Our clients want a robot that greets visitors in lobbies, shows them information and points the way.
Please design a wheeled humanoid reception robot with a head, two arms with hands, and a touch screen.

1. Volume: 20 a year, to order. We are a small robot workshop. We have no steel moulding tools, and all assembly is by hand.
2. Size: 1,600 mm tall, within 20 mm. With its arms hanging it must be no more than 600 mm wide or deep.
3. Mass: under 50 kg, so that two people can lift it into a van.
4. Power: 10 hours on one charge at a mean 50 W, from a 24 V supply. It must recharge overnight, within 12 hours.
5. Floors: level indoor floors, 1:12 ramps and door sills of 6 mm, at 0.4 m/s or more on the level.
6. Arms: each must point forward at shoulder height, reach at least 500 mm from the shoulder, and hold 0.2 kg (a leaflet or a flower) in a five-fingered hand.
7. Head: must turn at least 80 degrees to each side and nod 15 degrees each way.
8. Screen: our standard 10.1 inch touch display, 150 x 229 x 6 mm, fixed by four ears on 100 x 240 mm. It stands upright, with its middle 800 to 1,100 mm above the floor.
9. Safety: a touch of under 20 N anywhere round the foot of the base must stop the drive. It must stop before a stair edge. A bystander must be able to hit an emergency stop without upsetting the robot.
10. Recovery: one person must be able to push it away when it has no power.
11. Service: battery, fuses and computer must be reachable by one person, without lifting the main covers off.
12. Surroundings: dry and indoors, among the public. White, smooth covers, and no cable in sight.

# The design

## What a tall robot on a small foot has to survive

I budget 42 kg. The first item list adds up to 44.5 kg, so I size with that: 436 N, with the centre of mass an estimated 473 mm up and 6 mm ahead of the middle.

- Ramp: 436 / 12 = 36 N of thrust.
- Emergency stop at 1.8 m/s²: 44.5 x 1.8 x 0.473 = 38 N m tips it forward.
- Arm level, with 0.2 kg in the hand: (1.4 x 0.10 + 0.49 x 0.33 + 0.22 x 0.50 + 0.2 x 0.52) x 9.81 = about 5 N m at the shoulder. The same sum at the elbow gives about 1.6 N m.
- Energy: 50 W x 10 h = 500 Wh.

## Main choices

| Question | Taken | Lost, and why |
|---|---|---|
| Castors | Rigid at the rear, sprung in front | All rigid: with the front pair on a 6 mm sill, the drive wheels hang 4.6 mm off the floor |
| Drive axle | 63 mm ahead of the middle | On the middle: the weight already leans on the front castors at rest, and braking adds 38 N m |
| Shoulder drive | Servo, 24:40 gears, hollow shaft | Servo direct: about 5.4 N m continuous against 5 needed, and no way for a cable through the axis |
| Battery | 25.6 V, 24 Ah, 614 Wh | 20 Ah: 512 Wh, only 2% spare |
| Large covers | Vacuum-formed rings and cones | Injection moulding: needs the steel tools we lack |

## Wheels, brakes and the nod

Each 150 mm wheel has a 60 W gearmotor at 3,000 rpm and 50:1. That gives 60 rpm, or 0.47 m/s, and 7.6 N m rated. The ramp takes 36 x 0.075 / 2 = 1.4 N m a wheel. Climbing a 6 mm sill takes about 124 N x 29 mm = 3.6 N m. The rear castors need most grip: about 110 N to pull both over the sill, with 247 N on the drive wheels, so friction must reach 0.45.

Spring-applied brakes of 0.06 N m give 0.06 x 50 / 0.075 = 40 N a wheel. The two hold the robot on the ramp and stop it at 1.8 m/s². It starts to nod at 436 x 0.057 + 60 x 0.07 = 29 N m, so a hard stop does dip it, by an estimated 1 degree. A nylon glide 13 mm off the floor catches a deeper nod at about 5 degrees. One knob pulls a Bowden cable that opens both brakes.

## Feeling walls and finding stairs

The lowest ring hangs on six rubber mounts, each with a microswitch that opens after 0.8 mm. The ring stands 1.5 mm proud of the drum above, so a switch opens before a wall meets the drum.

Seven cliff sensors look outward at 30 degrees. Stopping from full speed takes 0.47² / (2 x 1.8) = 61 mm, plus about 5 mm of reaction. The sensors lead the wheels by about 75 mm. In reverse they lead by 40 mm, so reverse is held to 0.2 m/s.

The rear stop button sits on a shelf and is pressed downward, near the line of the rear castors. Pushed forward instead, 40 N at that height would make 48 N m, enough to start a nod.

## Spine and shoulders

A 40 x 40 x 3 mm aluminium tube carries decks, screen and shoulder beam. A 50 N push at the shoulders, about the most before the robot overturns, gives 8 MPa at its bolt holes. Gussets and stays make triangles at its foot.

The shoulder servo peaks at 17.7 N m, which is 17.7 / 0.018 = 980 N at the pinion. The pinion's far end therefore runs in a bearing in the shoulder plate. The shaft's inner 6004 bearing sees about 980 x 40 / 26 = 1.5 kN, against a static rating of about 5 kN.

| Axis | Needs | Rated / peak |
|---|---|---|
| Shoulder | 5 N m | 9 / 27 N m |
| Elbow | 1.6 N m | 1.6 / 4.7 N m |
| Head tilt, 1 kg leaning 20 degrees | 0.3 N m | 1.6 / 4.7 N m |
| Neck pan | friction and inertia | 2.3 / 7 N m |
| Wrist twist, 0.2 kg held 50 mm off its axis | 0.1 N m | 0.2 / 0.6 N m |
| Finger cord | about 4 N against the springs | 0.45 N m / 6 mm = 75 N peak |

The finger servos lie in the forearm, which keeps the hand light. One cord closes each digit, and a spring at every knuckle opens it.

## Pieces and how they are made

| Pieces | Material, process | What the process asks |
|---|---|---|
| Drum rings, skirts, joint rings | ABS, vacuum-formed, routed | 1.2 degrees of draft on the drums, where nothing is located by the untooled inside |
| Chest, head, arms, palms, doors, stop box | PA12, printed from powder | Walls of about 2.5 mm; holes that let powder out |
| Finger segments, servo beds, brackets | PA12, printed, unpainted | Small bearings centred by ribs and bedded in epoxy |
| Base plate, castor bridges, motor carriers, lower deck | Steel S235, laser-cut, some bent | Inside bend radius equal to thickness |
| Upper decks, joint plates | Aluminium 5052-H32, laser-cut, some bent | Threads cut straight into 3 and 4 mm plate |
| Column, beam | Aluminium 6063-T6 tube, sawn, drilled | Through bolts |
| Bearing housings, wrist shafts | Aluminium 6061-T6, turned; shafts hobbed | Round shapes |
| Shoulder and neck shafts, gears, pinions | Steel C45, turned; gears hobbed | Run-out for the cutters |
| Wrist pinions | Brass C360, turned and hobbed | Slots for the servo's horn |
| Eyes | Resin, printed | Coloured through |
| Circuit boards | FR4 | Sockets on the open face |

Servos, gearmotors, castors, battery, converters, computer and sensors are bought.

## Leads that twist

Every lead that crosses the neck or a shoulder runs through a 12 mm bore on the joint's axis, and is held at both ends of a long free run. The neck turns 90 degrees each way over 264 mm: 341 degrees a metre. Its stops let it go 5 degrees further: 95 / 0.264 = 360. Each arm turns 75 degrees each way from the middle of its range, over 244 mm: 307. I buy robot cable rated for 360. Other looms climb behind the column through grommets.

## Building it and opening it

1. Base plate with castors; lower deck with motor carriers and wheel drives.
2. Lower drum with the bumper; battery; drum belt.
3. Upper deck, column, converters and power board; upper drum and hatch.
4. Computer deck, speaker and waist deck; skirts lowered over them; front stop button in its box.
5. Shoulder frame, controller, chest and screen.
6. Arms, built on the bench; then the head.

The battery slides out through a 164 x 99 mm hatch once its rear stop is off. Two skirt doors open to the power board's fuses and the computer. The base plate drops off to lay the wheels and motors open, but the drum leaves no room to draw a wheel off its shaft.

## Check against the brief

| Need | Verdict |
|---|---|
| 20 a year, no steel moulds | Met |
| Height; width and depth | Met: 1,596 mm; 538 and 455 mm, or 580 both ways with the wider foot |
| Under 50 kg | Met on paper with the present foot: 42 kg budgeted, 44.5 itemised. To be itemised again with the wider one; weigh the first robot |
| 10 h at 50 W, 24 V; recharge | Met on paper: 614 / 50 = 12 h; 24 Ah at 3 A = 8 h |
| 0.4 m/s | Met: 0.42, to which the controller holds the motors' 0.47 |
| Ramp | Met on thrust and holding; to be tested: a hard stop on the way down, which nods deeper than on the level |
| 6 mm sill | To be tested: grip at the rear castors |
| Pointing; reach | Met: arm rises 120 degrees; 599 mm |
| 0.2 kg in the hand | Not shown for a lasting hold: the elbow needs all of its rated 1.6 N m, so it must get a stronger servo. The fingers' grip is to be tested |
| Head | Met: 90 and 20 degrees each way |
| Screen | Met: middle at 934 mm |
| Touch under 20 N | To be tested; estimate 4 to 12 N |
| Stair edge | To be tested. Full speed would leave about 9 mm to spare forward on the level, and none down a ramp. So the controller holds the robot to 0.42 m/s, and by a tilt sensor on its board to 0.2 down ramps: at 50 kg, 0.42² / (2 x 1.6) = 55 mm and 0.2² / (2 x 0.78) = 26 mm, plus up to 5 of reaction |
| Emergency stop | Met: from behind, pressed downward. The chest hides that button from the front, so a second one, in series, sits below the screen, in a box outside the skirt, which is lowered close past the speaker. There 40 N x 0.7 m = 28 N m, against 55 to tip it back |
| Pushing it dead | To be tested: brakes open, gearbox drag remains |
| Service access | Met for the battery and the power board's fuses; to be tested for the computer, which is reached past the column. Missed for the fuses of the shoulder, arm and neck leads, which start at the controller board inside the chest: its back needs a door there |
| Covers, hidden cables | Cables: met. Covers: not all white, as the upper arms, joints, neck, ears and screen frame are black. They must be painted white unless the clients agree to black, which they have yet to be asked. Each arm's lead would show below the shroud behind the elbow, so a guard on the forearm slides over the shroud; at 90 degrees they still overlap by 2 mm |

Weak spots, all still open:
- A hard push at the shoulders tips it: a wheel lifts at about 50 N m sideways. The foot must grow to 580 mm, drive wheels, rear castors and cliff sensors with it, on a lighter base plate: at 8 mm thick that alone would add about 6 kg, and 5.5 are left. The front castors and the glide stay: (580 - 455) / 2 = 62 mm further ahead, the glide would have a ramp rise (200 + 62 - 63) / 12 = 17 mm under it, and it clears 13. The push it then stands has to be worked out.
- The arms have no brakes and sink when the stop cuts their power. A friction ring on each shoulder shaft must slow them, within the servo's spare 9 - 5 = 4 N m. Its room on the shaft and its clamping have to be worked out.
- The shoulders overhang the bumper by about 42 mm a side, so a door frame can meet an arm first. The wider foot leads them by (580 - 538) / 2 = 21 mm.
- A hanging hand can reach the skirt; the controller must keep it clear.
- An arm at its peak can push a visitor with 27 / 0.52 = 52 N at the hand. The controller must limit the shoulder's torque; how far has to be worked out.
- The neck's leads have only 5% in hand on twist at 90 degrees, and none at the stops. The slot for the neck's stop pin must be shortened.

The model that follows has none of these changes yet, nor the stronger elbow servos and the door in the chest's back. Its release must wait for them all, and for the clients' word on the black covers.

design.py (build123d, millimetres) builds the pieces and their assembly, and ends with product, the parts list, where each made piece names the folder of its shop programs. Its other words: bodies: what moves as one, the first standing still; joins: how the copies of a body hold; joints: a tree, each at 0 in the pose drawn; flexible: thin and springy; couples: gears, screws, belts and cables; rolls: how it runs on the floor; springs: their two ends; cables: drawn only; order: each copy with the way it comes from, and how far; show: about six seconds of the product at work; along: threaded on before the wire is fixed; yearly: how many are made in a year; spec: the ratings, loads, sizes and flows of such a product; drives: what moves each axis; tools: tool points with their payload; tolerances: datums, sizes and fits that matter, by piece. Part 1 of 6:

FILE: design.py
"""Wheeled humanoid reception robot, 1600 mm tall. The robot's left is +x; it faces -y."""
import math
from collections import defaultdict
from contextlib import contextmanager
from functools import cache

from build123d import *


# ---- Drums and skirts: vacuum-formed shells, each lapped into the next
SHELL_WALL = 3.2  # of the skirts, and of a drum's lower edge, which is routed inside to fit its lap
# A drum's inside isn't tooled, and its wall thins toward the lip: these are the means, and nothing is located by them
DRUM_WALLS = {"Bumper ring": 4.3, "Lower drum": 4.1, "Drum belt": 3.9, "Upper drum": 4.5}
LAP_PLAY, SEAM_R, MOULD_FLOOR_R = 0.6, 0.8, 8
TRIM, TRIM_PLAY = 10, 0.1  # a shell is formed so much longer at each edge, and trimmed so much short of its seat
LAP_STEP = SHELL_WALL + LAP_PLAY
DRUM_DRAFT = math.tan(math.radians(1.2))  # the drums taper so as to leave their moulds
RIM_Z, LOWER_SEAM_Z, LOWER_EDGE_Z, LOWER_TOP_Z = 39, 93, 141, 150
UPPER_SEAM_Z, UPPER_EDGE_Z, SKIRT_Z = 212, 310, 328
LOWER_DRUM_R, UPPER_DRUM_R = 226, 211  # at their lower edges
SEAM_LAP, SCREWED_LAP, BONDED_LAP, GLUE_LINE, RING_GLUE_LINE = 12, 18, 15, 0.15, 0.25
SKIRT_SEAM_Z, WAIST_Z, CHEST_Z = 571, 894, 931
# Sections are (height, half width, front y, back y, fullness)
SKIRT_FOOT = (SKIRT_Z, 196, -196, 196, 2)
SKIRT_SEAM = (SKIRT_SEAM_Z, 165, -143, 143, 2.2)
SKIRT_TOP = (WAIST_Z, 120, -88, 88, 2.6)
BAND_PROUD, BAND_TOP_Z = 3, 945
WINDOW_W, WINDOW_H, WINDOW_Z, WINDOW_DEPTH = 74, 27, 62, 22
HATCH_W, HATCH_LOW_Z, HATCH_HIGH_Z, HATCH_LAP = 164, 173, 272, 13
HATCH_SCREW_ANGLE, HATCH_SCREW_Z = 25, (190, 255)
HATCH_T, HATCH_PAD_Y, HATCH_PAD_Z = 2.5, 215, 240
SWITCH_X, RESET_X, CHARGER_X = 22, -4, -27  # on the hatch
SONAR_HOLE, SONAR_L, SONAR_Z, SONAR_ANGLES = 18.5, 18, 117, (108, 165, 195, 252)  # to the sides and the back
DOORS = {"Lower skirt": (170, 160, 442), "Upper skirt": (130, 150, 687)}  # width, length and height of the middle
DOOR_LAP, DOOR_SCREW_OUT, DOOR_SCREW_IN = (19, 10), 10, 15
ROUTER_R = 3.5  # corners of routed openings
SCREW_BLOCK = (36, 14, 3.5)
FRONT_STOP_Z, STOP_BOX, STOP_BOX_H, STOP_BOX_FLANGE, STOP_BOX_SCREWS = 688, 54, 50, (88, 50), (72, 32)  # the button's head is 700 above the floor

# ---- Bumper: the lowest ring hangs on six rubber mounts, and gives whichever way it is touched
BUMPER_GAP, BUMPER_TRAVEL, BUMPER_ANGLES = 1.5, 1.6, range(30, 360, 60)  # about 10 N move a peg 0.8 mm, which opens its switch
BUMPER_PROUD = 1.5
BUMPER_RING_R = LOWER_DRUM_R + BUMPER_PROUD
BUMPER_R, BUMPER_MOUNT, BUMPER_MOUNT_X, BUMPER_PEG_D, BUMPER_PEG_X = 211, (10, 15), -11, 6, 8
LUG_W, LUG_T, LUG_TOP, HANGER_T, HANGER_R, BOND_PAD = 38, 4, 91, 6, 193, (2, 24)
HANGER_Z = LUG_TOP + BUMPER_MOUNT[1]
MICROSWITCH, MICROSWITCH_FOOT, MICROSWITCH_TAG, MICROSWITCH_HOLES, MICROSWITCH_LEVER = (19.8, 10.2, 6.4), 2.9, 6.4, 9.5, (4, 9.6)  # the lever is set to switch at 8.8 from the holes
SCANNER_Y, SCANNER_SIDE, SCANNER_HEAD, SCANNER_TOP, SCANNER_HOLES = -199.5, 38, (35, 13), 28, 47  # it sees 55 degrees to each side through the window

# ---- Chassis
BASE_Z, BASE_T, BASE_R, BASE_EDGE_BREAK = 26, 8, 216, 0.5
BASE_TOP = BASE_Z + BASE_T
# The robot stands on its drive wheels and rear castors, all rigid. The front castors are sprung, and take little of its weight
WHEEL_D, WHEEL_W, TRACK, AXLE_Y = 150, 30, 316, -63
MOTOR_FACE_X, MOTOR_SIDE, MOTOR_BOLTS, MOTOR_PILOT = 135, 80, 66, 34
GEARBOX_L, MOTOR_L, BRAKE_D, BRAKE_L = 55, 50, 52, 24
BRAKE_LEVER_L, BRAKE_LEVER_T, BRAKE_LEVER_SWING = 65, 4, 9
RELEASE_ANGLE, RELEASE_Z, RELEASE_HOLE, RELEASE_L, RELEASE_PULL = 222, 240, 12.5, 34, 20  # the knob that opens both brakes, so that the robot can be pushed
MOTOR_SHAFT_D, MOTOR_SHAFT_L, WHEEL_KEY = 10, 32, (3, 3, 16)
CARRIER_T, CARRIER_ENDS, CARRIER_EAR_W, CARRIER_EDGE, CARRIER_SLOT = 4, (-133, 60), 40, 12, 13
CARRIER_FOOT_X, CARRIER_FOOT_Y, CARRIER_WINDOW = 118, (-120, -4, 46), (25, 105, 64, 70)
WHEEL_WELL, WHEEL_PLAY, MOTOR_WELL, WELL_R = (100, 132), 2.5, (190, 70), 15
CASTOR_H, CASTOR_D, CASTOR_TRAIL, CASTOR_ROOM = 70, 50, 22, 98
FRONT_CASTOR_X, FRONT_CASTOR_Y, FRONT_CASTOR_POSE = 50, -153, 45
SPRUNG_TRAIL, SPRUNG_ROOM, SPRUNG_PIVOT, SPRUNG_SWING = 20, 94, (-14, 30), (-3, 17)  # the wheel drops 2 mm and rises 10; 30 N as it stands, 100 N at the top
GLIDE_Y, GLIDE_D, GLIDE_H = -200, 25, 13  # clears the foot of a 1:12 ramp, and catches the robot when it is tilted 5 degrees forward
REAR_CASTOR_R, REAR_CASTOR_ANGLE = 174, 35  # as far out as they can swivel within the drum
# Each beam leans 30 degrees outward. One finds an edge 75 mm of travel or more before a wheel does, or 40 in reverse, which is governed to 0.2 m/s
CLIFF, CLIFF_R, CLIFF_ANGLES, CLIFF_PITCH, CLIFF_SLOT = (12, 9, 7), 202, (6, 45, 116, 180, 244, 315, 354), 20, (4, 8)
BRIDGE_T, BRIDGE_W, BRIDGE_FOOT, BRIDGE_SCREW_OUT, BRIDGE_SCREW_PITCH = 5, 36, 30, 21, 18
DECK_T, TAB_W, TAB_PAST = 3, 18, 8
LOWER_DECK_Z, UPPER_DECK_Z, MIDDLE_DECK_Z, WAIST_DECK_Z = 172, 309, 592, 915  # undersides
DRUM_SCREW_Z = (159, 301)
SKIRT_SCREW_Z, WAIST_SCREW_Z = SKIRT_SEAM_Z + 9, WAIST_Z + 9
DECK_R, LOWER_DECK_R, LOWER_DECK_FRONT = 196, 186, -172  # the bumper's switches and the scanner pass the lower deck
POST_D, POST_X, POST_Y = 16, 100, 95
BATTERY, BATTERY_Y, BATTERY_PLAY = (150, 260, 90), 30, 2
BATTERY_PAD, PAD_GAP = (56, 20, 6), 4  # foam, which takes up the pack's scatter of 1.5 mm
BATTERY_OUTLET = (48, 60)  # x and height of its lead, on the rear face
STRAP_T, STRAP_W, STRAP_Y, STRAP_SCREW_X = 1.5, 25, (-50, 60), 89
STOP_REACH, STOP_SCREW_PITCH = 14, 40
DRIVER, DRIVER_Y, DRIVER_HOLES = (130, 76, 28), 80, (152, 50)
UNIT_FLANGE_T = 2
CONVERTERS = {"12 V converter": ((62, 54, 24), 74), "7.4 V converter": ((74, 70, 32), 86), "5 V converter": ((62, 54, 24), 74)}  # case, and pitch of its two screws
CONVERTER_AT = {"12 V converter": (152, 0, 90), "7.4 V converter": (-142, 0, 90), "5 V converter": (0, -150, 0)}
POWER_BOARD, POWER_BOARD_HOLES, POWER_BOARD_Y = (130, 64), (122, 56), 141
CONTROLLER, CONTROLLER_HOLES, CONTROLLER_Z = (100, 76), (92, 68), 998
BOARD_T, BOARD_LIFT = 1.6, 15
POWER_SOCKETS = {"battery": (58, 12), "wheel driver": (46, -24), "12 V converter": (14, -24), "7.4 V converter": (3, -24), "5 V converter": (-52, -17),
                 "stop button": (-41, -27), "reset button": (-29, -27), "main switch": (-58, -3), "charger": (-58, 12), "wheel switch": (-18, -27)}
CONTROLLER_SOCKETS = {"left shoulder": (-34, 29), "right shoulder": (-21, 29), "left arm": (-4, 29), "neck bus": (12, 29), "right arm": (28, 29),
                      "12 V": (-30, -4), "7.4 V": (-6, -4), "wheel signals": (9, -33), "base sensors": (24, -33), "stop signal": (37, -33),
                      "power board": (45, 20.5), "bumper": (45, -24), "USB": (48, -8)}
COMPUTER, COMPUTER_HOLES, COMPUTER_Y = (100, 72, 34), (112, 50), -72
AMPLIFIER, AMPLIFIER_HOLES, AMPLIFIER_X = (44, 60, 16), 70, 100
USB_HUB, USB_HUB_HOLES, USB_HUB_X = (44, 84, 22), 96, -100
SPEAKER_FRAME_W = 52  # frame's width, both ways
SPEAKER_FRAME_DEEP = 32  # depth behind the flange
SPEAKER_FRAME_CUT = 48  # cut-out
SPEAKER_FRAME_PITCH = 42  # between the screw holes, both ways
SPEAKER_FRAME_HOLE = 3.4  # screw hole
SPEAKER_FRAME_TRAY = 18  # basket depth
SPEAKER_FRAME_MAG = 40  # magnet diameter
SPEAKER_FRAME_MAG_T = 8  # magnet thickness
SPEAKER_FRAME_MAG_ID = 20  # magnet's hole
SPEAKER_FRAME_PLATE = 3  # thickness of each steel plate at the magnet
SPEAKER_Z, SPEAKER_FLANGE_T = 833, 0.8
SPEAKER_BOX, SPEAKER_WALL, BAFFLE_DEPTH, SPEAKER_BOLT_Z = (120, 82), 3, 16, (806, 834)  # half a litre, sealed
GASKET_W, GASKET_GAP, GRILLE_PITCH, GRILLE_RINGS = 5, 4, 7.5, 4  # foam, 6 thick
LOOM_X, LOOM_Y, GROMMET_HOLE = (22, -22, -57), 48, 26
BASE_LOOM, BATTERY_WAY, RELEASE_WAY = (95, 135), (136, 98), (-114, 20)

# ---- Column and shoulder frame
TUBE, TUBE_WALL = 40, 3
COLUMN_Z, BEAM_Z, BEAM_L = UPPER_DECK_Z + DECK_T, 1040, 264
GUSSET_T, GUSSET_H, GUSSET_BOLT_Z = 3, 170, (45, 150)
STAY_KNEE_X, STAY_TOP_Z, STAY_LEG_W = 86, 134, 26
ANGLE_BOLT_H, ANGLE_SCREW_X, ANGLE_SCREW_PITCH = 22, 42, 22
TEE_BOLTS = [(0, BEAM_Z - 65), (0, BEAM_Z - 20), (-32, BEAM_Z + TUBE / 2), (32, BEAM_Z + TUBE / 2)]
BEAM_BOLT_X, BEAM_SLEEVE = (97, 119), (45, 33)
PLATE_T, PLATE_W, PLATE_BEND_R = 4, 80, 5
NECK_PLATE_Z, NECK_PLATE_L, NECK_PLATE_SCREW = 1262, 280, (127, 22)

# ---- Geared joint, the same at both shoulders and the neck; z runs outward from its plate
BIG_BEARING = (20, 42, 12)  # 6004
SMALL_BEARING = (15, 24, 5)  # 6802
PINION_BEARING = (10, 19, 5)  # 6800
PINION_SEAT_FIT, PINION_END_ROOM = 0.01, 0.8  # its outer ring is so tight in the shoulder plate; the pinion floats in its inner ring, with its collar so far from it
BEARING_FIT, SMALL_BEARING_PLAY = 0.008, 0.02  # a pressed journal is so much over its bore, k6; one that slides in is so much under it
BOND_PLAY, LEAD_IN = 0.3, 0.6  # a printed seat is so much wider than its bearing, which three ribs centre and epoxy holds
HOUSING_FLANGE_D, HOUSING_FLANGE_T, HOUSING_D, HOUSING_SPIGOT_D, HOUSING_PCD = 74, 6, 52, 50, 62
HOUSING_OUT, HOUSING_IN, HOUSING_BORE = 26, -12, 37
SHAFT_BORE, SHAFT_COLLAR_D, SHAFT_FLANGE_D, SHAFT_FLANGE_T, SHAFT_PCD = 12, 25, 62, 6, 50
SHAFT_FACE, SHAFT_END, SHAFT_PILOT_H = 34, -30, 3
GEAR_MODULE, WHEEL_TEETH, PINION_TEETH, GEAR_W, GEAR_BACKLASH = 1.5, 40, 24, 12, 0.18
GEAR_CENTRES = GEAR_MODULE * (WHEEL_TEETH + PINION_TEETH) / 2
GEAR_FACE, PINION_W, GEAR_HUB_D = -26, 13, 26
SHOULDER_PINION_W, PINION_COLLAR_D, NECK_PINION_LIP = 12.5, 12, 1.5
JOINT_KEY = (4, 4, 12)
STOP_PIN_D, STOP_PIN_L, STOP_PIN_FIT, STOP_PIN_R, STOP_MARGIN = 8, 24, 0.03, 20, 5
STANDOFF_L, SERVO_PLATE_WAY = 30, 22
STANDOFFS = [(-30, 32), (-30, -32), (80, 28), (80, -28)]
RING_SCREWS = [(36, 30), (36, -30)]
PAN_PINION_ANGLE = 45  # whole teeth of both gears; the pan servo stands behind the left shoulder's axis, along which a lead runs
PAN_CENTRES = GEAR_CENTRES + 0.2  # no bearing sets the pan's mesh, so its teeth leave room for the play of the screws
CIRCLIP_T, CIRCLIP_GROOVE_D, CIRCLIP_GROOVE_W = 1.2, 19, 1.3  # DIN 471 20 x 1.2

# ---- Servos: case length, width and height, output's place from the near end, ear holes along and across
BIG_SERVO = (64, 32.8, 72.5, 16, 74, 18)
SLIM_SERVO = (41, 20.5, 28.5, 10.25, 48, 10)
HORN_D, HORN_T, HORN_PCD, CASE_TOP, EAR_TOP, EAR_T = 21, 3, 16, -4, -12, 2.5  # from the horn's face
BIG_HORN_D, BIG_HORN_T, BIG_HORN_PCD, BIG_OUTPUT_D = 28, 3.5, 20, 12
HORN_PILOT_D, HORN_PILOT_H = 8, 2
MICRO_L, MICRO_W, MICRO_AXIS, MICRO_EARS, MICRO_HOLES = 22.8, 12.2, 6.1, 32.3, (8.6, -19.2)
MICRO_SPLINE_D, MICRO_SPLINE_H = 4.8, 3.5
MICRO_HUB_D, MICRO_ARM_R, MICRO_ARM_W, MICRO_ARM_T = 7, 7, 3, 2  # the metal cross horn, which is sold with the servo
MICRO_TOP, MICRO_EAR_TOP, MICRO_EAR_SEAT, MICRO_BOTTOM = -7.5, -11.5, -14, -30  # from the horn's face

# ---- Chest and screen
PRINT_WALL = 2.5
CHEST = [(CHEST_Z, 127, -95, 95, 2.7), (1000, 138, -102, 98, 2.9), (1070, 148, -108, 101, 3.1), (1140, 156, -111, 103, 3.2),
         (1200, 160, -109, 102, 3.2), (1240, 162, -101, 96, 3.1), (1265, 161, -89, 87, 3), (1280, 152, -75, 76, 2.8),
         (1292, 127, -60, 62, 2.5), (1302, 93, -43, 45, 2.3), (1312, 45, -16, 17, 2)]
SEAM_GAP = 0.6
CHEST_BOSSES = [(95, 962, 0), (76, BEAM_Z + TUBE / 2, TUBE / 2), (85, 1282, 0)]  # x, z and half the gap between front and back
CHEST_BOSS_D, CHEST_BOSS_FLOOR = 13, 10
CHEST_NOTCH_X, CHEST_NOTCH_D = 75, 5
RECESS_W, RECESS_H, RECESS_R, RECESS_Z, RECESS_Y, MIC_PITCH = 80, 24, 9, 1229, -97, 42
STOP_BUTTON_Z, STOP_BUTTON_Y, STOP_BUTTON_HOLE, STOP_PANEL_T = 1210, 130, 22.3, 3  # it is pressed downward, over the rear castors
POD_R, POD_H, POD_SLOPE = 28, 58, 25
SCREEN_W, SCREEN_H, SCREEN_DEPTH, SCREEN_R, SCREEN_Y, SCREEN_Z = 182, 274, 36, 17, -205, 934
SCREEN_FLOOR_T = 4
BEZEL_T, SCREEN_VIEW, SCREEN_SCREWS, SCREEN_PORT_Z = 8, (136, 217), (152, 246), 123
DISPLAY, DISPLAY_EARS = (150, 229, 6), (100, 240)
VESA, VESA_Z, SCREEN_ARM_H, SCREEN_ARM_T, SCREEN_BOLT_Z = 75, 996, 70, 4, (-10, 10)  # VESA 75

# ---- Arms: x points outward and z up the limb
SHOULDER_X, SHOULDER_Z, SHOULDER_DROOP = 214, 1205, 4
SHOULDER_PLATE_X, CHEST_RIM_X, SHOULDER_RING_R = -66, -53, 61
BARREL = [(-52, -46, 46, 46, 2), (-40, -48, 46, 48, 2.3), (-25, -52, 44, 52, 2.9), (-10, -56, 42, 54, 3.4), (5, -58, 40, 54, 3.7), (20, -58, 38, 50, 3.8),
          (35, -58, 33, 42, 3.8), (46, -56, 23, 29, 3.6), (52, -52, 6, 16, 3.2), (55, -46, -22, 4, 2.6)]  # z, x from and to, half width, fullness
BARREL_R, BARREL_END_X, SHOULDER_CAP_X, SHOULDER_MOUTH_R = 54, 41, 53, 35
UPPER_ARM_L, ARM_TOP, CUFF_TOP, CUFF_LOW = 231, -52, -100, -166
ARM_R, ARM_LOW_R, CUFF_R, CUFF_FLANGE_T = 44.5, 43, 47, 2
ARM_FLANGE_T, ARM_SCREWS, FORK_SCREWS = 6, (44, 44), (24, 62)
COLLAR_R, COLLAR_LOW = 40, 45
CHEEK_R, CHEEK_IN, CHEEK_OUT, ELBOW_CAP_X, CAP_SEAT_X = 47, 27, 39, 47.5, 42.5
SHROUD_R, SHROUD_LOW = 43.5, -20
AXLE_BODY_D, AXLE_FLANGE_D, AXLE_SEAT_X, AXLE_FLANGE_T, AXLE_PCD = 17.5, 35, 35.5, 2.5, 27
AXLE_BORE, AXLE_BOSS_D, HORN_SCREW_X, CRADLE_H = 9, 10, 34, 2
ARM_LEAD_D, ARM_WAY_D, ELBOW_WAY, ELBOW_LOOP_X, ELBOW_LOOP_R = 5, 12, (-19.5, 3), -23, 37  # every hole on the arm lead's way passes its plug
ARM_PLUG_D, ARM_PLUG_L, ARM_SOCKET_Z = 10.5, 14, -44  # AMASS MT30, drawn round
STOP_PLATE, STOP_PLATE_SCREWS, HUB_CONE_Z, HUB_R, HUB_GROOVE = (36, 11, 2), 18, -38.5, 31, (-8, -4, 24)
UPPER_PLATE_Y, LOWER_PLATE_Y, HUB_STOP_Z = 4, 18, -4.5
ELBOW_BACK_STOP = 3  # degrees past straight
GUARD_R, GUARD_T, GUARD_END_Y, GUARD_SCREW_X, GUARD_SEAT_Y, GUARD_SCREW_Z = 44.1, 2.2, 18.5, 6, 37, -44
FOREARM_L, SLEEVE_TOP, SLEEVE_WALL = 198, -52, 2.2
SLEEVE = [(44, SLEEVE_TOP), (40.5, -100), (34.5, -155), (27, -FOREARM_L)]  # radius, height
SCOOP_ANGLE, SCOOP_W, SCOOP_TOP, SCOOP_DEPTH = 57, 46, -63, 7.5
SLEEVE_SCREW_Z, SLEEVE_SCREW_ANGLE, SLEEVE_SCREW_R = -190, 55, 26
SLEEVE_LUG_X, SLEEVE_LUG_Z, SLEEVE_LUG_T = 35, -60.5, 3
BED_R, BED_T, BED_RIM_R, BED_RIM_T, BED_LOW, SPINE_T, BED_SCREWS = 38, 3.5, 41, 1.8, -136, 8, (28, 60)
FINGER_SERVOS = [(0, -68, 1), (16, -68, 1), (-16, -68, 1), (8, -118, -1), (-8, -118, -1)]  # x, z and the side of the bed
PULLEY_R, PULLEY_RIM_R, PULLEY_GROOVE, PULLEY_TOP = 6, 7.5, 1.7, 3.4
# Braided UHMWPE cord, in a close-wound stainless coil sheath that is lined with PTFE and has a brass ferrule crimped on each end
CORD_D, LINER_D, FERRULE_D, LINER_SEAT_D, LINER_SEAT_L, CORD_WAY_D = 0.6, 2, 3, 3.2, 4, 1.5
CORD_PLANE, GUIDE_TOP = SPINE_T / 2 - MICRO_EAR_SEAT + PULLEY_GROOVE, BED_LOW + 6.5
CORD_GUIDES = [(-0.5, CORD_PLANE), (4, CORD_PLANE), (-5, CORD_PLANE), (2, -CORD_PLANE), (-2, -CORD_PLANE)]  # one under each finger's servo
HAND_BOARD, HAND_BOARD_Y, HAND_BOARD_Z, HAND_BOARD_SCREWS = (30, 46), -15.5, -84, [(8, -8.5), (-8, -8.5)]
HAND_SOCKETS = {"arm lead": (-7, 19), "elbow": (8, 19), "index": (-8.5, -17), "middle": (8.5, 6), "ring": (-8.5, 6), "little": (8.5, -1.5), "thumb": (-8.5, -1.5), "wrist": (8.5, -17)}
BED_WAY, ELBOW_LEAD_WAY, ELBOW_LEAD_WAY_D, WRIST_LEAD_WAY = (-13, -16), (3, -16), 11, (20, -11)
BED_SPIGOT_D, BED_SPIGOT_H = 43.6, 2
WRIST_MODULE, WRIST_TEETH, WRIST_PINION_TEETH, WRIST_GEAR_W, WRIST_BACKLASH = 1, 22, 14, 6, 0.15
WRIST_CENTRES = WRIST_MODULE * (WRIST_TEETH + WRIST_PINION_TEETH) / 2
WRIST_R, WRIST_TOP, WRIST_SERVO_Z, WRIST_SERVO_TURN = 22.8, -176, -168.5, -72
WRIST_PINION_W, WRIST_HUB_D, WRIST_HORN_PLAY, WRIST_SCREW_SEAT, WRIST_SCREW_SEAT_D, WRIST_BORE_CHAMFER = 6.5, 11, 0.05, 3, 4.5, 0.8
WRIST_POSTS = [(-12, 17), (-12, -17)]
WRIST_BORE, WRIST_COLLAR_D, WRIST_SOCKET, WRIST_FLAT, WRIST_SCREW_X, WRIST_SCREW_Z = 7, 17.5, 32, 6.5, 15.6, -27
WRIST_SPACER_BORE, WRIST_SPACER_L = 15.2, FOREARM_L + WRIST_TOP - 2 * SMALL_BEARING[2]

# ---- Hands: from the wrist; x points to the back of the hand
WRIST_NECK_R = 18.5
PALM = [(-11, -17, 17, -19, 19, 2), (-15, -21, 20, -25, 23, 2.2), (-27, -24, 22, -33, 30, 2.6), (-45, -22, 22, -37, 36, 3),
        (-63, -14, 20, -36, 39, 3.4), (-81, -7, 15, -35, 39, 4)]  # z, x from and to, y from and to, fullness
KNUCKLE_X, KNUCKLE_Z = 4, -87
FINGER_T, FINGER_W, FINGER_EDGE_R, TONGUE_W, FINGER_PLAY = 15.6, 17, 5.5, 8.4, 0.3
KNUCKLE_R, KNUCKLE_RELIEF, FINGER_PIN_D, TENDON_R, TENDON_HOLE = 8, 5.8, 2, 5.5, 1.8
CORD_ENTRY, KNOT_Z = 6.2, 12.5  # the cord spans a knuckle freely from so far before its pin to so far past it, and is knotted in the fingertip
# A torsion spring on each knuckle's pin opens it: 9 N mm when straight, against 6.5 of a finger's weight, and 28 when bent
TORSION_WIRE, TORSION_D, TORSION_TURNS, TORSION_PITCH, TORSION_LEG, TORSION_PRELOAD = 0.6, 5, 5, 0.62, 11.5, 30
TORSION_X, TORSION_SLOT = (FINGER_PIN_D + TORSION_WIRE - TORSION_D) / 2, (1.5, 4.2)  # the coil bears on the pin, and each leg on the back of its slot
PHALANX = {"Long phalanx": 32, "Medium phalanx": 26, "Short phalanx": 20, "Fingertip": 25}
FINGERS = {"index": (-25, ("Long phalanx", "Short phalanx", "Fingertip")), "middle": (-7, ("Long phalanx", "Medium phalanx", "Fingertip")),
           "ring": (11, ("Long phalanx", "Short phalanx", "Fingertip")), "little": (29, ("Medium phalanx", "Short phalanx", "Fingertip"))}
FINGER_PIN_L, KNUCKLE_ROD_L = 16, 70
THUMB_AT, THUMB_SPLAY, THUMB_SKEW = (-15, -33, -52), 17, 30
THUMB_WAY_Z, THUMB_WAY_R = 13, 7  # the thumb's liner turns into its seat
PALM_WINDOW, PALM_SPLIT_X, PALM_SCREWS = (10, -53, 32, 30), -6, [(2, -62), (20, -44)]  # y and z of its middle, width and height

# ---- Neck and head: the head's heights are from its tilt axis
TILT_Z = 1392
NECK_R, NECK_FOOT_R, NECK_FLARE_Z, NECK_SEAM_Z, NECK_LINE_Z, NECK_TOP_Z = 51, 58.5, 1308, 1320, 1338, 1373
COLLAR_SCREW_X, NECK_POST_T, SLEEVE_LUG_R = 45, 6, 40
HEAD = [(-55, 17, -89, -50, 2), (-51, 37, -97, -14, 2.2), (-43, 54, -102, 30, 2.4), (-31, 68, -104, 60, 2.5), (-17, 79, -104, 72, 2.6),
        (-2, 87, -104, 80, 2.6), (13, 91, -103, 86, 2.55), (38, 93, -102, 93, 2.5), (68, 95, -101, 98, 2.5), (98, 95, -102, 99, 2.45),
        (123, 93, -98, 96, 2.35), (143, 88, -91, 89, 2.25), (166, 75, -77, 74, 2.1), (188, 50, -52, 47, 2), (199, 27, -31, 25, 2), (204, 7, -10, 4, 2)]
HEAD_FLAT_X, HEAD_SPLIT_Y, NAPE_TOP = 91, -10, 14
LIP_Z, LIP_L = 142, 5
EAR_Y, EAR_Z, EAR_OVAL, EAR_OVAL_Z, EAR_STEP_R, EAR_PLATE_T, EAR_CAP_T = -6, 64, (92, 132), 73, 48, 14, 14
EAR_SCREWS = (44, 40)
EYE_X, EYE_Z, EYE_Y, EYE_TURN, EYE_W, EYE_H, EYEBALL_D, IRIS_D, PUPIL_D = 42, 63, -93, 14, 45, 24, 34, 22, 10
EYE_SEAT = 10  # depth of the socket's flange behind the eye
NOSE_Z, MOUTH_Z, MOUTH_W, SMILE, BROW_Z = 24, -5, 58, 3, 90
CAMERA_Z, CAMERA_HOLE, CAMERA_Y, CAMERA_BOARD, CAMERA_HOLES = 150, 7, -56, 38, 32

SHOULDER_RANGE, ELBOW_RANGE, WRIST_RANGE, FINGER_RANGE = (-30, 120), (0, 90), (-60, 60), (0, 65)
PAN_RANGE, TILT_RANGE = (-90, 90), (-20, 20)
PAN_POSE, ELBOW_POSE, FINGER_POSE = -5, 6, 3

# ---- Twist zones: each lead of neck and shoulders runs free through its shaft for 240 mm or more, from a tie or clip in the chest to a tie that turns
NECK_BUS_D, CAMERA_LEAD_D, LEAD_BEND_R = 4.5, 3.5, 16
NECK_LEADS = [(CAMERA_LEAD_D, NECK_BUS_D / 2), (NECK_BUS_D, -CAMERA_LEAD_D / 2)]  # diameter, and place across the saddle
TIE_W, TIE_T, TIE_HEAD_L, TIE_HEAD_W, TIE_HEAD_H, TIE_PLAY, TIE_SQUEEZE = 3.6, 1.2, 6.4, 6.2, 4.6, 1, 0.2
SADDLE_W, SADDLE_L, SADDLE_FACE, SADDLE_BACK, TIE_LOOP_D = 9, 10, 1.2, 13, 10  # face and back are measured from the leads' middle
TIE_LOOP_X = (TIE_LOOP_D - ARM_LEAD_D) / 2 + TIE_SQUEEZE
SHOULDER_TIE_X, POST_TIE_Z = -22, -68
CLIP_D, CLIP_W, CLIP_T, CLIP_BEND, CLIP_GAP, CLIP_HOLE, CLIP_SCREW_X, CLIP_END = 4, 12, 0.8, 1.5, 0.2, 5.3, 11, 17  # a P-clip one size under the arm's lead, so that its rubber grips
LINER_T, LINER_W, LINER_LIP, LINER_RUN, LINER_ARC = 1.5, 14.4, 0.8, 3.2, 268
CLIP_SCREWS, CLIP_TURN = {side: (-side * 61, side * 11) for side in (1, -1)}, 10  # the left arm's lead passes behind the neck's, the right one in front
ANCHOR_Y, ANCHOR_Z, ANCHOR_LEAN = 39, 1060, 27  # the neck's leads leave it leaning toward their shaft, clear of the beam
ANCHOR_X, ANCHOR_W, ANCHOR_SCREW_Z, ANCHOR_PEG, ANCHOR_TAB_W = -15, 9, 1090, (5, 2.5), 14

# ---- Holes
CLEAR = {2: 2.4, 2.2: 2.6, 2.9: 3.4, 3: 3.4, 3.5: 4, 4: 4.5, 5: 5.5, 6: 6.6, 8: 9}
PILOT = {2.2: 1.7, 2.9: 2.3, 3.5: 2.7}  # for thread-forming screws in plastic
INSERT_D, INSERT_L = 5, 6  # heat-set insert M4
CLINCH_HOLE = 8.75  # self-clinching nut M6
SUNK_D, SUNK_DEPTH = 6.72, 0.15  # head of ISO 10642 M3, and how far it lies below a shell's skin

UP = (Align.CENTER, Align.CENTER, Align.MIN)
DOWN = (Align.CENTER, Align.CENTER, Align.MAX)
CUT = Mode.SUBTRACT
X, Y, Z = Vector(1, 0, 0), Vector(0, 1, 0), Vector(0, 0, 1)


# ======== Features that many pieces use

def pad(x, y, z, mode=Mode.ADD):
    """A block between two values on each axis, in the part that is being built."""
    add(Solid.make_box(*(abs(b - a) for a, b in (x, y, z)), Plane((min(x), min(y), min(z)))), mode=mode)


def rod(start, way, d, length):
    return Solid.make_cylinder(d / 2, length, Plane(Vector(start), z_dir=way))


def boss(starts, way, d, length):
    """Round bosses from these points, in the part that is being built."""
    add([rod(start, way, d, length) for start in starts])


def bore(starts, way, d, depth):
    """Flat-bottomed holes from these points, in the part that is being built."""
    add([rod(start, way, d, depth) for start in starts], mode=CUT)


def led_bore(start, way, d, depth):
    """A flat-bottomed hole with a lead-in at its mouth."""
    r = d / 2
    add(Plane(Vector(start), z_dir=way) * spun([(0, 0), (r + LEAD_IN, 0), (r, LEAD_IN), (r, depth), (0, depth)]), mode=CUT)


def ribbed_seat(start, way):
    """The seat of a small bearing in a printed piece."""
    _, d, width = SMALL_BEARING
    led_bore(start, way, d + BOND_PLAY, width)
    add([Plane(Vector(start), z_dir=way) * rod((x, y, 1), Z, 2, width - 1) for x, y in circle(d + 2, 3)])


def tie_saddle(place, leads):
    """Grooves for leads that run along the place's z, and on its +x side a tunnel that keeps their tie."""
    r = TIE_LOOP_D / 2
    add(place * Solid.make_box(SADDLE_BACK - SADDLE_FACE, SADDLE_W, SADDLE_L, Plane((SADDLE_FACE, -SADDLE_W / 2, -SADDLE_L / 2))))
    add([place * rod((0, y, -SADDLE_L / 2), Z, d, SADDLE_L) for d, y in leads], mode=CUT)
    half, roof = (TIE_W + TIE_PLAY) / 2, r + TIE_T + TIE_PLAY
    add(place * Pos(TIE_LOOP_X, 0) * spun([(r, -half), (roof, -half), (roof, half), (r, half)]), mode=CUT)


def outline(points, radii=None):
    """A face on the XY plane through the points; radii rounds the corners with those numbers."""
    face = Face(Wire.make_polygon([(*p, 0) for p in points]))
    for k, r in (radii or {}).items():
        face = face.fillet_2d(r, [face.vertices().sort_by_distance((*points[k], 0))[0]])
    return face if face.normal_at().Z > 0 else -face


def spun(points, radii=None, about=Axis.Z):
    """A solid of revolution from (radius, place along the axis) points."""
    plane = Plane.XZ if about == Axis.Z else Plane((0, 0, 0), x_dir=Y, z_dir=-Z)
    return Solid.revolve(plane * outline(points, radii), 360, about)


def beside(points, t):
    """The line that runs t to the left of these points, and whether it turns left at each corner."""
    ways = [(Vector(b) - Vector(a)).normalized() for a, b in zip(points, points[1:])]
    lefts = [Z.cross(w) for w in [ways[0], *ways, ways[-1]]]
    line = [Vector(p) + (m + n) * (t / (1 + m.dot(n))) for p, m, n in zip(points, lefts, lefts[1:])]
    return [(p.X, p.Y) for p in line], [a.cross(b).Z > 0 for a, b in zip(ways, ways[1:])]


def bent(points, t, r):
    """The section of a bent sheet: one face follows the points, the metal lies to their left, r is the inside radius."""
    other, turns = beside(points, t)
    radii = {}
    for k, left in enumerate(turns, 1):
        radii[k], radii[2 * len(points) - 1 - k] = (r + t, r) if left else (r, r + t)
    return outline([*points, *other[::-1]], radii)


def grid(across, along):
    return [(i * across / 2, j * along / 2) for i in (1, -1) for j in (1, -1)]


def circle(d, count, start=0):
    return [(d / 2 * math.cos(a), d / 2 * math.sin(a)) for a in (math.radians(start + 360 * k / count) for k in range(count))]


def between(rows, z):
    """The row at height z, on smooth curves that pass through the given rows and never overshoot them."""
    k = min(max(sum(row[0] <= z for row in rows) - 1, 0), len(rows) - 2)
    rates = [[(v - u) / (b[0] - a[0]) for u, v in zip(a, b)] for a, b in zip(rows, rows[1:])]
    slopes = [rates[0], *([2 * p * q / (p + q) if p * q > 0 else 0 for p, q in zip(a, b)] for a, b in zip(rates, rates[1:])), rates[-1]]
    h = rows[k + 1][0] - rows[k][0]
    t = (z - rows[k][0]) / h
    return tuple((1 + 2 * t) * (1 - t) ** 2 * a + t * (1 - t) ** 2 * h * p + t * t * (3 - 2 * t) * b + t * t * (t - 1) * h * q
                 for a, b, p, q in zip(rows[k], rows[k + 1], slopes[k], slopes[k + 1]))


def spaced(rows, count, weight=lambda z: 1):
    """So many rows at even steps along the surface; weight crowds them where there is detail."""
    fine = [between(rows, rows[0][0] + (rows[-1][0] - rows[0][0]) * k / 1500) for k in range(1501)]
    run = [0]
    for a, b in zip(fine, fine[1:]):
        run.append(run[-1] + weight(a[0]) * math.hypot(b[0] - a[0], max(abs(v - u) for u, v in zip(a[1:4], b[1:4]))))
    return [fine[min(range(len(run)), key=lambda k: abs(run[k] - run[-1] * i / (count - 1)))] for i in range(count)]


def inset(row, by, dz=0):
    z, a, front, back, n = row
    return z + dz, a - by, front + by, back - by, n


def spot(row, angle):
    """The point of a section at this angle from the front toward +x."""
    z, a, front, back, n = row
    s, c = math.sin(math.radians(angle)), math.cos(math.radians(angle))
    r = (abs(s) ** n + abs(c) ** n) ** (-1 / n)
    return Vector(a * r * s, (front + back) / 2 - (back - front) / 2 * r * c, z)


def loop(points):
    return Wire([Edge.make_spline(points, periodic=True, parameters=list(range(len(points) + 1)))])


def section(row, x=0):
    return loop([spot(row, 130 + 10 * k) + X * x for k in range(36)])


def bell(v, width):
    return math.exp(-(v / width) ** 2)


def teeth(module, count, backlash):
    """The outline of an involute spur gear, 20 degrees, with a tooth on +x."""
    pitch = module * count / 2
    base, tip, root = pitch * math.cos(math.radians(20)), pitch + module, pitch - 1.25 * module
    unroll = lambda r: math.tan(math.acos(min(base / r, 1))) - math.acos(min(base / r, 1))
    half = lambda r: (math.pi * module / 2 - backlash) / (2 * pitch) + unroll(pitch) - unroll(r)
    at = lambda r, a: Vector(r * math.cos(a), r * math.sin(a))
    radii, step, edges = (root, (max(base, root) + pitch) / 2, pitch + module / 4, tip), 2 * math.pi / count, []
    for a in (k * step for k in range(count)):
        edges += [Edge.make_spline([at(r, a - half(r)) for r in radii]),
                  Edge.make_three_point_arc(at(tip, a - half(tip)), at(tip, a), at(tip, a + half(tip))),
                  Edge.make_spline([at(r, a + half(r)) for r in radii[::-1]]),
                  Edge.make_three_point_arc(at(root, a + half(root)), at(root, a + step / 2), at(root, a + step - half(root)))]
    return Face(Wire(edges))


# ======== Drums and skirts

def lower_drum_r(z):
    return LOWER_DRUM_R - DRUM_DRAFT * (z - RIM_Z)


def bumper_ring_r(z):
    return lower_drum_r(z) + BUMPER_PROUD


def upper_drum_r(z):
    return UPPER_DRUM_R - DRUM_DRAFT * (z - LOWER_TOP_Z)


def skirt_row(z):
    low, high = (SKIRT_FOOT, SKIRT_SEAM) if z < SKIRT_SEAM_Z else (SKIRT_SEAM, SKIRT_TOP)
    return tuple(a + (b - a) * (z - low[0]) / (high[0] - low[0]) for a, b in zip(low, high))


def lap(radius, z, height):
    """The seat and lip on which the next shell stands; radius gives that shell's outside."""
    return [(radius(z) - LAP_STEP, z), (radius(z + height) - LAP_STEP, z + height)]


# The outside of each ring, from its lower edge up
RINGS = {
    "Bumper ring": [(bumper_ring_r(z), z) for z in (RIM_Z, LOWER_SEAM_Z - BUMPER_GAP)],
    "Lower drum": [(lower_drum_r(LOWER_SEAM_Z), LOWER_SEAM_Z), (lower_drum_r(LOWER_EDGE_Z), LOWER_EDGE_Z), (UPPER_DRUM_R + 1, LOWER_TOP_Z),
                   *lap(upper_drum_r, LOWER_TOP_Z, SCREWED_LAP)],
    "Drum belt": [(upper_drum_r(LOWER_TOP_Z), LOWER_TOP_Z), (upper_drum_r(UPPER_SEAM_Z), UPPER_SEAM_Z), *lap(upper_drum_r, UPPER_SEAM_Z, SEAM_LAP)],
    "Upper drum": [(upper_drum_r(UPPER_SEAM_Z), UPPER_SEAM_Z), (upper_drum_r(UPPER_EDGE_Z), UPPER_EDGE_Z), (SKIRT_FOOT[1] + 1, SKIRT_Z),
                   *lap(lambda z: -skirt_row(z)[2], SKIRT_Z, SEAM_LAP)],
}
REBATES = {"Drum belt": SCREWED_LAP + 1, "Upper drum": SEAM_LAP + 1}  # their heights
LAP_INSIDE = {"Lower drum": (3.6, 0), "Drum belt": (3.6, 1), "Upper drum": (4.4, 0)}  # behind a seat: the radius of its ledge, and how far that falls


def radial(r, angle, z, lean=0):
    """A place on a shell, at an angle from the front toward +x; its z axis points out of a wall that leans in by lean."""
    return Rot(0, 0, angle) * Pos(0, -r, z) * Rot(90 - lean, 0, 0)


def skirt_place(z, angle, by):
    """A place on the skirt, set in by so much, with its z axis square to the wall."""
    low, high = (inset(row, by) for row in ((SKIRT_FOOT, SKIRT_SEAM) if z < SKIRT_SEAM_Z else (SKIRT_SEAM, SKIRT_TOP)))
    at = lambda dz, da: spot(low, angle + da) + (spot(high, angle + da) - spot(low, angle + da)) * ((z + dz - low[0]) / (high[0] - low[0]))
    along = at(0, 0.5) - at(0, -0.5)
    return Location(Plane(at(0, 0), x_dir=along, z_dir=along.cross(at(1, 0) - at(-1, 0))))


def skirt_back(x, z):
    """The place on the back of the skirt that lies at this x and height."""
    _, a, _, _, n = skirt_row(z)
    return skirt_place(z, 180 - math.degrees(math.atan2(x / a, (1 - abs(x / a) ** n) ** (1 / n))), 0)


DRUM_LEAN = math.degrees(math.atan(DRUM_DRAFT))
LOWER_DRUM_SCREWS = [radial(upper_drum_r(DRUM_SCREW_Z[0]) - LAP_STEP, a, DRUM_SCREW_Z[0], DRUM_LEAN) for a in (45, 135, 225, 315)]
UPPER_DRUM_SCREWS = [radial(upper_drum_r(DRUM_SCREW_Z[1]), a, DRUM_SCREW_Z[1], DRUM_LEAN) for a in (45, 135, 225, 315)]
HATCH_SCREWS = [[radial(upper_drum_r(z), 180 + way * HATCH_SCREW_ANGLE, z, DRUM_LEAN) for way in (1, -1)] for z in HATCH_SCREW_Z]

SKIRT_SCREWS = [skirt_place(SKIRT_SCREW_Z, a, LAP_STEP) for a in (0, 90, 180, 270)]
WAIST_SCREWS = [skirt_place(WAIST_SCREW_Z, a, LAP_STEP) for a in (0, 90, 180, 270)]
PORT_Z, PORT_ANGLES, PORT_DISH, PORT_GROOVE_W, PORT_GROOVE_DEPTH = 855, (-66, -52), 5.5, 2, 1.2
DISHED_PORTS = [skirt_place(PORT_Z, a, 0) for a in PORT_ANGLES]
PORT_GROOVE = skirt_place(PORT_Z, sum(PORT_ANGLES) / 2, 0)
PORT_GROOVE_L = round((DISHED_PORTS[0].position - DISHED_PORTS[1].position).length) - 10
SKIRT_PORTS = [skirt_place(z, a, 0) for z, a in ((826, -77), (WAIST_Z - 4, -33))]
SPEAKER_AT = skirt_place(SPEAKER_Z, 0, 0)
FRONT_STOP_AT = skirt_place(FRONT_STOP_Z, 0, 0)
FRONT_STOP_SCREWS = [Rot(0, 0, 180) * skirt_back(x, FRONT_STOP_Z + dz) for x, dz in grid(*STOP_BOX_SCREWS)]
GRILLE = [SPEAKER_AT * Pos(*at) for k in range(GRILLE_RINGS + 1) for at in circle(2 * k * GRILLE_PITCH, max(6 * k, 1))]  # behind the screen
DOOR_SCREWS = {name: [skirt_back(x, z + dz) for x, dz in grid(width + 2 * DOOR_SCREW_OUT, length - 2 * DOOR_SCREW_IN)] for name, (width, length, z) in DOORS.items()}
SONARS = [radial(lower_drum_r(SONAR_Z), a, SONAR_Z, DRUM_LEAN) for a in SONAR_ANGLES]
BUMPER_NOTCH, BELT_NOTCH = radial(bumper_ring_r(90.5), -22, 90.5), radial(upper_drum_r(151), -11, 151)
RELEASE_AT = radial(upper_drum_r(RELEASE_Z), RELEASE_ANGLE, RELEASE_Z, DRUM_LEAN)
PORT_D, GRILLE_HOLE = 3, 5
# Routed openings: width, lower and upper edge
WINDOW_CUT = (WINDOW_W + 4, WINDOW_Z - WINDOW_H / 2 - 2, WINDOW_Z + WINDOW_H / 2 + 2)
HATCH_CUT = (HATCH_W, HATCH_LOW_Z, HATCH_HIGH_Z)


def through(places, d):
    """Holes through a shell's wall."""
    add([place * rod((0, 0, 2), -Z, d, SHELL_WALL + 4) for place in places], mode=CUT)


def countersunk(places):
    sink = [(0, 2), (SUNK_D / 2 + SUNK_DEPTH + 2, 2), (CLEAR[3] / 2, CLEAR[3] / 2 - SUNK_D / 2 - SUNK_DEPTH), (CLEAR[3] / 2, -SHELL_WALL - 2), (0, -SHELL_WALL - 2)]
    add([place * spun(sink) for place in places], mode=CUT)


def opening(width, low, high, r=ROUTER_R):
    return Plane.XZ * Pos(0, (low + high) / 2) * outline([(-width / 2, (low - high) / 2), (width / 2, (low - high) / 2), (width / 2, (high - low) / 2), (-width / 2, (high - low) / 2)], dict.fromkeys(range(4), r))


def untrimmed(name):
    skin = RINGS[name]
    (r0, z0), (r1, z1), (r2, z2), (r3, z3) = skin[0], skin[1], skin[-2], skin[-1]
    return [(r0 - (r1 - r0) / (z1 - z0) * TRIM, z0 - TRIM), *skin[1:-1], (r3 + (r3 - r2) / (z3 - z2) * TRIM, z3 + TRIM)]


def ring_mould(name):
    """The room that a ring's mould encloses."""
    skin = untrimmed(name)
    return spun([(0, skin[0][1]), *skin, (0, skin[-1][1])], {2: SEAM_R, len(skin): MOULD_FLOOR_R})


def drum_ring(name):
    """A ring's wall: its outside as listed, a fine round at the seam, its inside as the hot sheet lies."""
    skin, (r, low), (_, high) = untrimmed(name), RINGS[name][0], RINGS[name][-1]
    inside, rounds = beside(skin, DRUM_WALLS[name])[0][::-1], {}
    if name in LAP_INSIDE:
        ledge_r, fall = LAP_INSIDE[name]
        inside[1:3] = [(x, z + s * fall) for (x, z), s in zip(inside[1:3], (1 / 3, -2 / 3))]
        rounds = {1: SEAM_R, len(skin) + 1: ledge_r}
    with BuildPart() as ring:
        add(spun([*skin, *inside], rounds))
        pad((-r - 1, r + 1), (-r - 1, r + 1), (low + TRIM_PLAY, high), Mode.INTERSECT)
        if name in REBATES:
            bore([(0, 0, low)], Z, 2 * (r - SHELL_WALL), REBATES[name])
    return ring.part


def make_bumper_ring():
    with BuildPart() as ring:
        add(drum_ring("Bumper ring"))
        extrude(opening(*WINDOW_CUT), BUMPER_RING_R + 5, dir=-Y, mode=CUT)
        through([BUMPER_NOTCH], PORT_D)
    return ring.part


def make_lower_drum():
    with BuildPart() as ring:
        add(drum_ring("Lower drum"))
        countersunk(LOWER_DRUM_SCREWS)
        through(SONARS, SONAR_HOLE)
    return ring.part


def make_drum_belt():
    with BuildPart() as ring:
        add(drum_ring("Drum belt"))
        extrude(opening(*HATCH_CUT), UPPER_DRUM_R + 5, dir=Y, mode=CUT)
        through(HATCH_SCREWS[0], CLEAR[2.9])
        through([BELT_NOTCH], PORT_D)
    return ring.part


def make_upper_drum():
    with BuildPart() as ring:
        add(drum_ring("Upper drum"))
        extrude(opening(*HATCH_CUT), UPPER_DRUM_R + 5, dir=Y, mode=CUT)
        through(HATCH_SCREWS[1], CLEAR[2.9])
        countersunk(UPPER_DRUM_SCREWS)
        through([RELEASE_AT], RELEASE_HOLE)
    return ring.part


def joint_ring_rows(seam):
    """Bonded inside a skirt's upper edge, and clear of the shell that stands on that edge."""
    return [inset(skirt_row(seam + dz), by) for dz, by in ((-BONDED_LAP, SHELL_WALL + RING_GLUE_LINE), (0, SHELL_WALL + RING_GLUE_LINE), (SCREWED_LAP, LAP_STEP + 0.2))]


# The outside of each shell that is drawn over a raised tool, from its lower edge up
CONES = {"Lower skirt": [skirt_row(SKIRT_Z + TRIM_PLAY), skirt_row(SKIRT_SEAM_Z - TRIM_PLAY)],
         "Upper skirt": [skirt_row(SKIRT_SEAM_Z + TRIM_PLAY), skirt_row(WAIST_Z - TRIM_PLAY)],
         "Skirt joint ring": joint_ring_rows(SKIRT_SEAM_Z), "Waist joint ring": joint_ring_rows(WAIST_Z)}


def cone_mould(name):
    """The room within such a shell, run on past both trimmed edges."""
    rows = CONES[name]
    past = lambda end, inner: tuple(a + (a - b) * TRIM / abs(end[0] - inner[0]) for a, b in zip(end, inner))
    return Solid.make_loft([section(inset(r, SHELL_WALL)) for r in (past(rows[0], rows[1]), *rows[1:-1], past(rows[-1], rows[-2]))], True)


def cone(name):
    return Solid.make_loft([section(r) for r in CONES[name]], True) - cone_mould(name)


def doorway(name, lap=(0, 0), r=ROUTER_R):
    """A prism through the back of a skirt, square to its wall."""
    width, length, z = DOORS[name]
    x, y = width / 2 + lap[0], length / 2 + lap[1]
    face = outline([(-x, -y), (x, -y), (x, y), (-x, y)], dict.fromkeys(range(4), r))
    return skirt_back(0, z) * Solid.extrude(Pos(0, 0, 6) * face, -Z * 55)


def make_lower_skirt():
    with BuildPart() as shell:
        add(cone("Lower skirt"))
        add(doorway("Lower skirt"), mode=CUT)  # to the fuses and converters
        through(DOOR_SCREWS["Lower skirt"], CLEAR[2.9])
    return shell.part


def make_upper_skirt():
    with BuildPart() as shell:
        add(cone("Upper skirt"))
        add(doorway("Upper skirt"), mode=CUT)  # to the computer and amplifier
        through(DOOR_SCREWS["Upper skirt"], CLEAR[2.9])
        through(SKIRT_PORTS, PORT_D)
        through(FRONT_STOP_SCREWS, CLEAR[2.9])
        through([FRONT_STOP_AT], 10)  # for the front stop button's lead
        add([place * rod((0, 0, 2), -Z, GRILLE_HOLE, BAFFLE_DEPTH) for place in GRILLE], mode=CUT)
        dish = [(0, 1), (PORT_DISH / 2 + 1, 1), (PORT_D / 2, (PORT_D - PORT_DISH) / 2), (PORT_D / 2, -SHELL_WALL - 2), (0, -SHELL_WALL - 2)]
        add([place * Rot(0, 0, 90) * spun(dish) for place in DISHED_PORTS], mode=CUT)
        with BuildSketch(Plane(PORT_GROOVE).offset(-PORT_GROOVE_DEPTH)):
            SlotCenterToCenter(PORT_GROOVE_L, PORT_GROOVE_W)
        extrude(amount=PORT_GROOVE_DEPTH + 1, mode=CUT)
    return shell.part


def skirt_body(name, grow):
    """All that lies within a skirt's outside, grown by so much."""
    return Solid.make_loft([section(inset(row, -grow)) for row in CONES[name]], True)


def skirt_door(name):
    with BuildPart() as door:
        add(doorway(name, DOOR_LAP, 10))
        add(skirt_body(name, HATCH_T), mode=Mode.INTERSECT)
        add(skirt_body(name, 0.08), mode=CUT)
        add([place * rod((0, 0, -1), Z, CLEAR[3.5], HATCH_T + 3) for place in DOOR_SCREWS[name]], mode=CUT)
    return door.part


def make_lower_skirt_door():
    return skirt_door("Lower skirt")


def make_upper_skirt_door():
    return skirt_door("Upper skirt")


def stop_box_prism(width, height, r, end):
    """A prism about the front stop button, from within the skirt to this height above its wall."""
    x, y = width / 2, height / 2
    face = outline([(-x, -y), (x, -y), (x, y), (-x, y)], dict.fromkeys(range(4), r))
    return FRONT_STOP_AT * Solid.extrude(Pos(0, 0, -20) * face, Z * (end + 20))


def make_stop_box():
    """Holds the front stop button outside the skirt, which has no room for it as it is lowered past the speaker."""
    inside = STOP_BOX - 2 * STOP_PANEL_T
    with BuildPart() as box:
        add(stop_box_prism(STOP_BOX, STOP_BOX, 8, STOP_BOX_H))
        fillet(box.faces().sort_by(Axis.Y)[0].edges(), 3)
        add(stop_box_prism(*STOP_BOX_FLANGE, 10, 20) & skirt_body("Upper skirt", HATCH_T))
        add(stop_box_prism(inside, inside, 5, STOP_BOX_H - STOP_PANEL_T), mode=CUT)
        add(skirt_body("Upper skirt", 0.08), mode=CUT)
        add([place * rod((0, 0, -1), Z, CLEAR[2.9], HATCH_T + 3) for place in FRONT_STOP_SCREWS], mode=CUT)
        add(FRONT_STOP_AT * rod((0, 0, STOP_BOX_H + 1), -Z, STOP_BUTTON_HOLE, STOP_PANEL_T + 2), mode=CUT)
    return box.part


def make_skirt_joint_ring():
    with BuildPart() as ring:
        add(cone("Skirt joint ring"))
        countersunk(SKIRT_SCREWS)
    return ring.part


def make_waist_joint_ring():
    with BuildPart() as ring:
        add(cone("Waist joint ring"))
        countersunk(WAIST_SCREWS)
    return ring.part


def make_waist_band():
    """Stands on the skirt's edge; the chest closes round its upper end and keeps it down with a ledge."""
    lip_top = WAIST_Z + SCREWED_LAP
    outer = [inset(SKIRT_TOP, 1 - BAND_PROUD), inset(SKIRT_TOP, -BAND_PROUD, 1.5), inset(SKIRT_TOP, -BAND_PROUD, BAND_TOP_Z - WAIST_Z)]
    inner = [inset(skirt_row(WAIST_Z - 1), SHELL_WALL), inset(skirt_row(lip_top), SHELL_WALL), inset(SKIRT_TOP, 0, SCREWED_LAP + 6),
             inset(SKIRT_TOP, 0, BAND_TOP_Z - WAIST_Z + 1)]
    with BuildPart() as band:
        add(Solid.make_loft([section(r) for r in outer], True))
        add(Solid.make_loft([section(r) for r in inner], True), mode=CUT)
    return band.part


def drum_skin(radius, low, high, start, end):
    """A layer on a drum, from start to end outside its skin."""
    return spun([(radius(low) + start, low), (radius(low) + end, low), (radius(high) + end, high), (radius(high) + start, high)])


SCANNER_AT = Pos(0, SCANNER_Y, WINDOW_Z)
SCANNER_SCREWS = [(s * SCANNER_HOLES / 2, 0) for s in (1, -1)]


def make_window_duct():
    """Lines the window in the bumper ring; the scanner hangs through its roof."""
    width, low, high = WINDOW_CUT
    back, wall, side = WINDOW_DEPTH - BUMPER_RING_R, DRUM_WALLS["Bumper ring"], SCANNER_SIDE / 2 + 0.3
    posts = [(x, SCANNER_Y, WINDOW_Z + SCANNER_TOP - UNIT_FLANGE_T) for x, _ in SCANNER_SCREWS]
    with BuildPart() as duct:
        extrude(opening(width + 10, low - 5, high + 5, ROUTER_R + 5), BUMPER_RING_R + 5, dir=-Y)  # a flange, bonded inside the ring
        add(drum_skin(bumper_ring_r, RIM_Z, LOWER_SEAM_Z, -wall - 2, -wall - GLUE_LINE), mode=Mode.INTERSECT)
        body = Solid.extrude(Pos(0, back) * opening(width - 0.4, low + 0.2, high - 0.2), -Y * 40)
        add(body & drum_skin(bumper_ring_r, RIM_Z, LOWER_SEAM_Z, -60, 0))
        extrude(Pos(0, back) * opening(WINDOW_W - 2, low + 3, high - 3, 3), 40, dir=-Y, mode=CUT)
        pad((-32, 32), (back - 1, SCANNER_Y + 5), (high - 3, high - 0.2))
        boss(posts, -Z, 7, posts[0][2] - high + 1)
        with BuildSketch(Plane(SCANNER_AT)):
            RectangleRounded(2 * side, 2 * side, 5)
        extrude(amount=SCANNER_TOP, mode=CUT)
        bore(posts, -Z, PILOT[2.2], 9)
    return duct.part


def make_screw_block():
    """Backs a drum's countersunk screw and bears on the deck's tab. It is bedded in gap-filling adhesive with the drum in place, and so takes up the wall's scatter."""
    width, height, t = SCREW_BLOCK
    with BuildPart() as block:
        Box(width, height, t, align=DOWN)
        add(rod((0, -height, -200), Y, 400, 2 * height), mode=Mode.INTERSECT)
        chamfer(block.faces().sort_by(Axis.Z)[0].edges().filter_by(Axis.X), LEAD_IN)
        bore([(0, 0, 0)], -Z, CLEAR[3], t)
    return block.part


BUMPER_MOUNT_AT, BUMPER_PEG_AT = (BUMPER_MOUNT_X, -BUMPER_R), (BUMPER_PEG_X, -BUMPER_R)
MICROSWITCH_AT = Pos(BUMPER_PEG_X - MICROSWITCH_LEVER[0], BUMPER_PEG_D / 2 + MICROSWITCH_LEVER[1] - BUMPER_R, HANGER_Z + HANGER_T)
MICROSWITCH_SCREWS = [(s * MICROSWITCH_HOLES / 2, 0) for s in (1, -1)]


def bonded_shelf(ring, radius, z, t, inner_r):
    """A shelf inside the front of a ring, from height z up by t or down, with a pad and two ribs on that side. A jig sets it from the ring's outside while it is bonded."""
    skin, end = -DRUM_WALLS[ring] - GLUE_LINE, z + math.copysign(BOND_PAD[1], t)
    add(drum_skin(radius, *sorted((z, end)), skin - BOND_PAD[0], 0))
    pad((-LUG_W / 2, LUG_W / 2), (-LOWER_DRUM_R, 0), (z, end), Mode.INTERSECT)
    pad((-LUG_W / 2, LUG_W / 2), (-LOWER_DRUM_R, -inner_r), (z, z + t))
    for s in (1, -1):
        extrude(Plane.YZ.offset(s * LUG_W / 2) * outline([(-LOWER_DRUM_R, z + t), (4 - BUMPER_R, z + t), (-LOWER_DRUM_R, end)]), BOND_PAD[0], dir=-X * s)
    add(drum_skin(radius, RIM_Z, LOWER_EDGE_Z, skin, 10), mode=CUT)
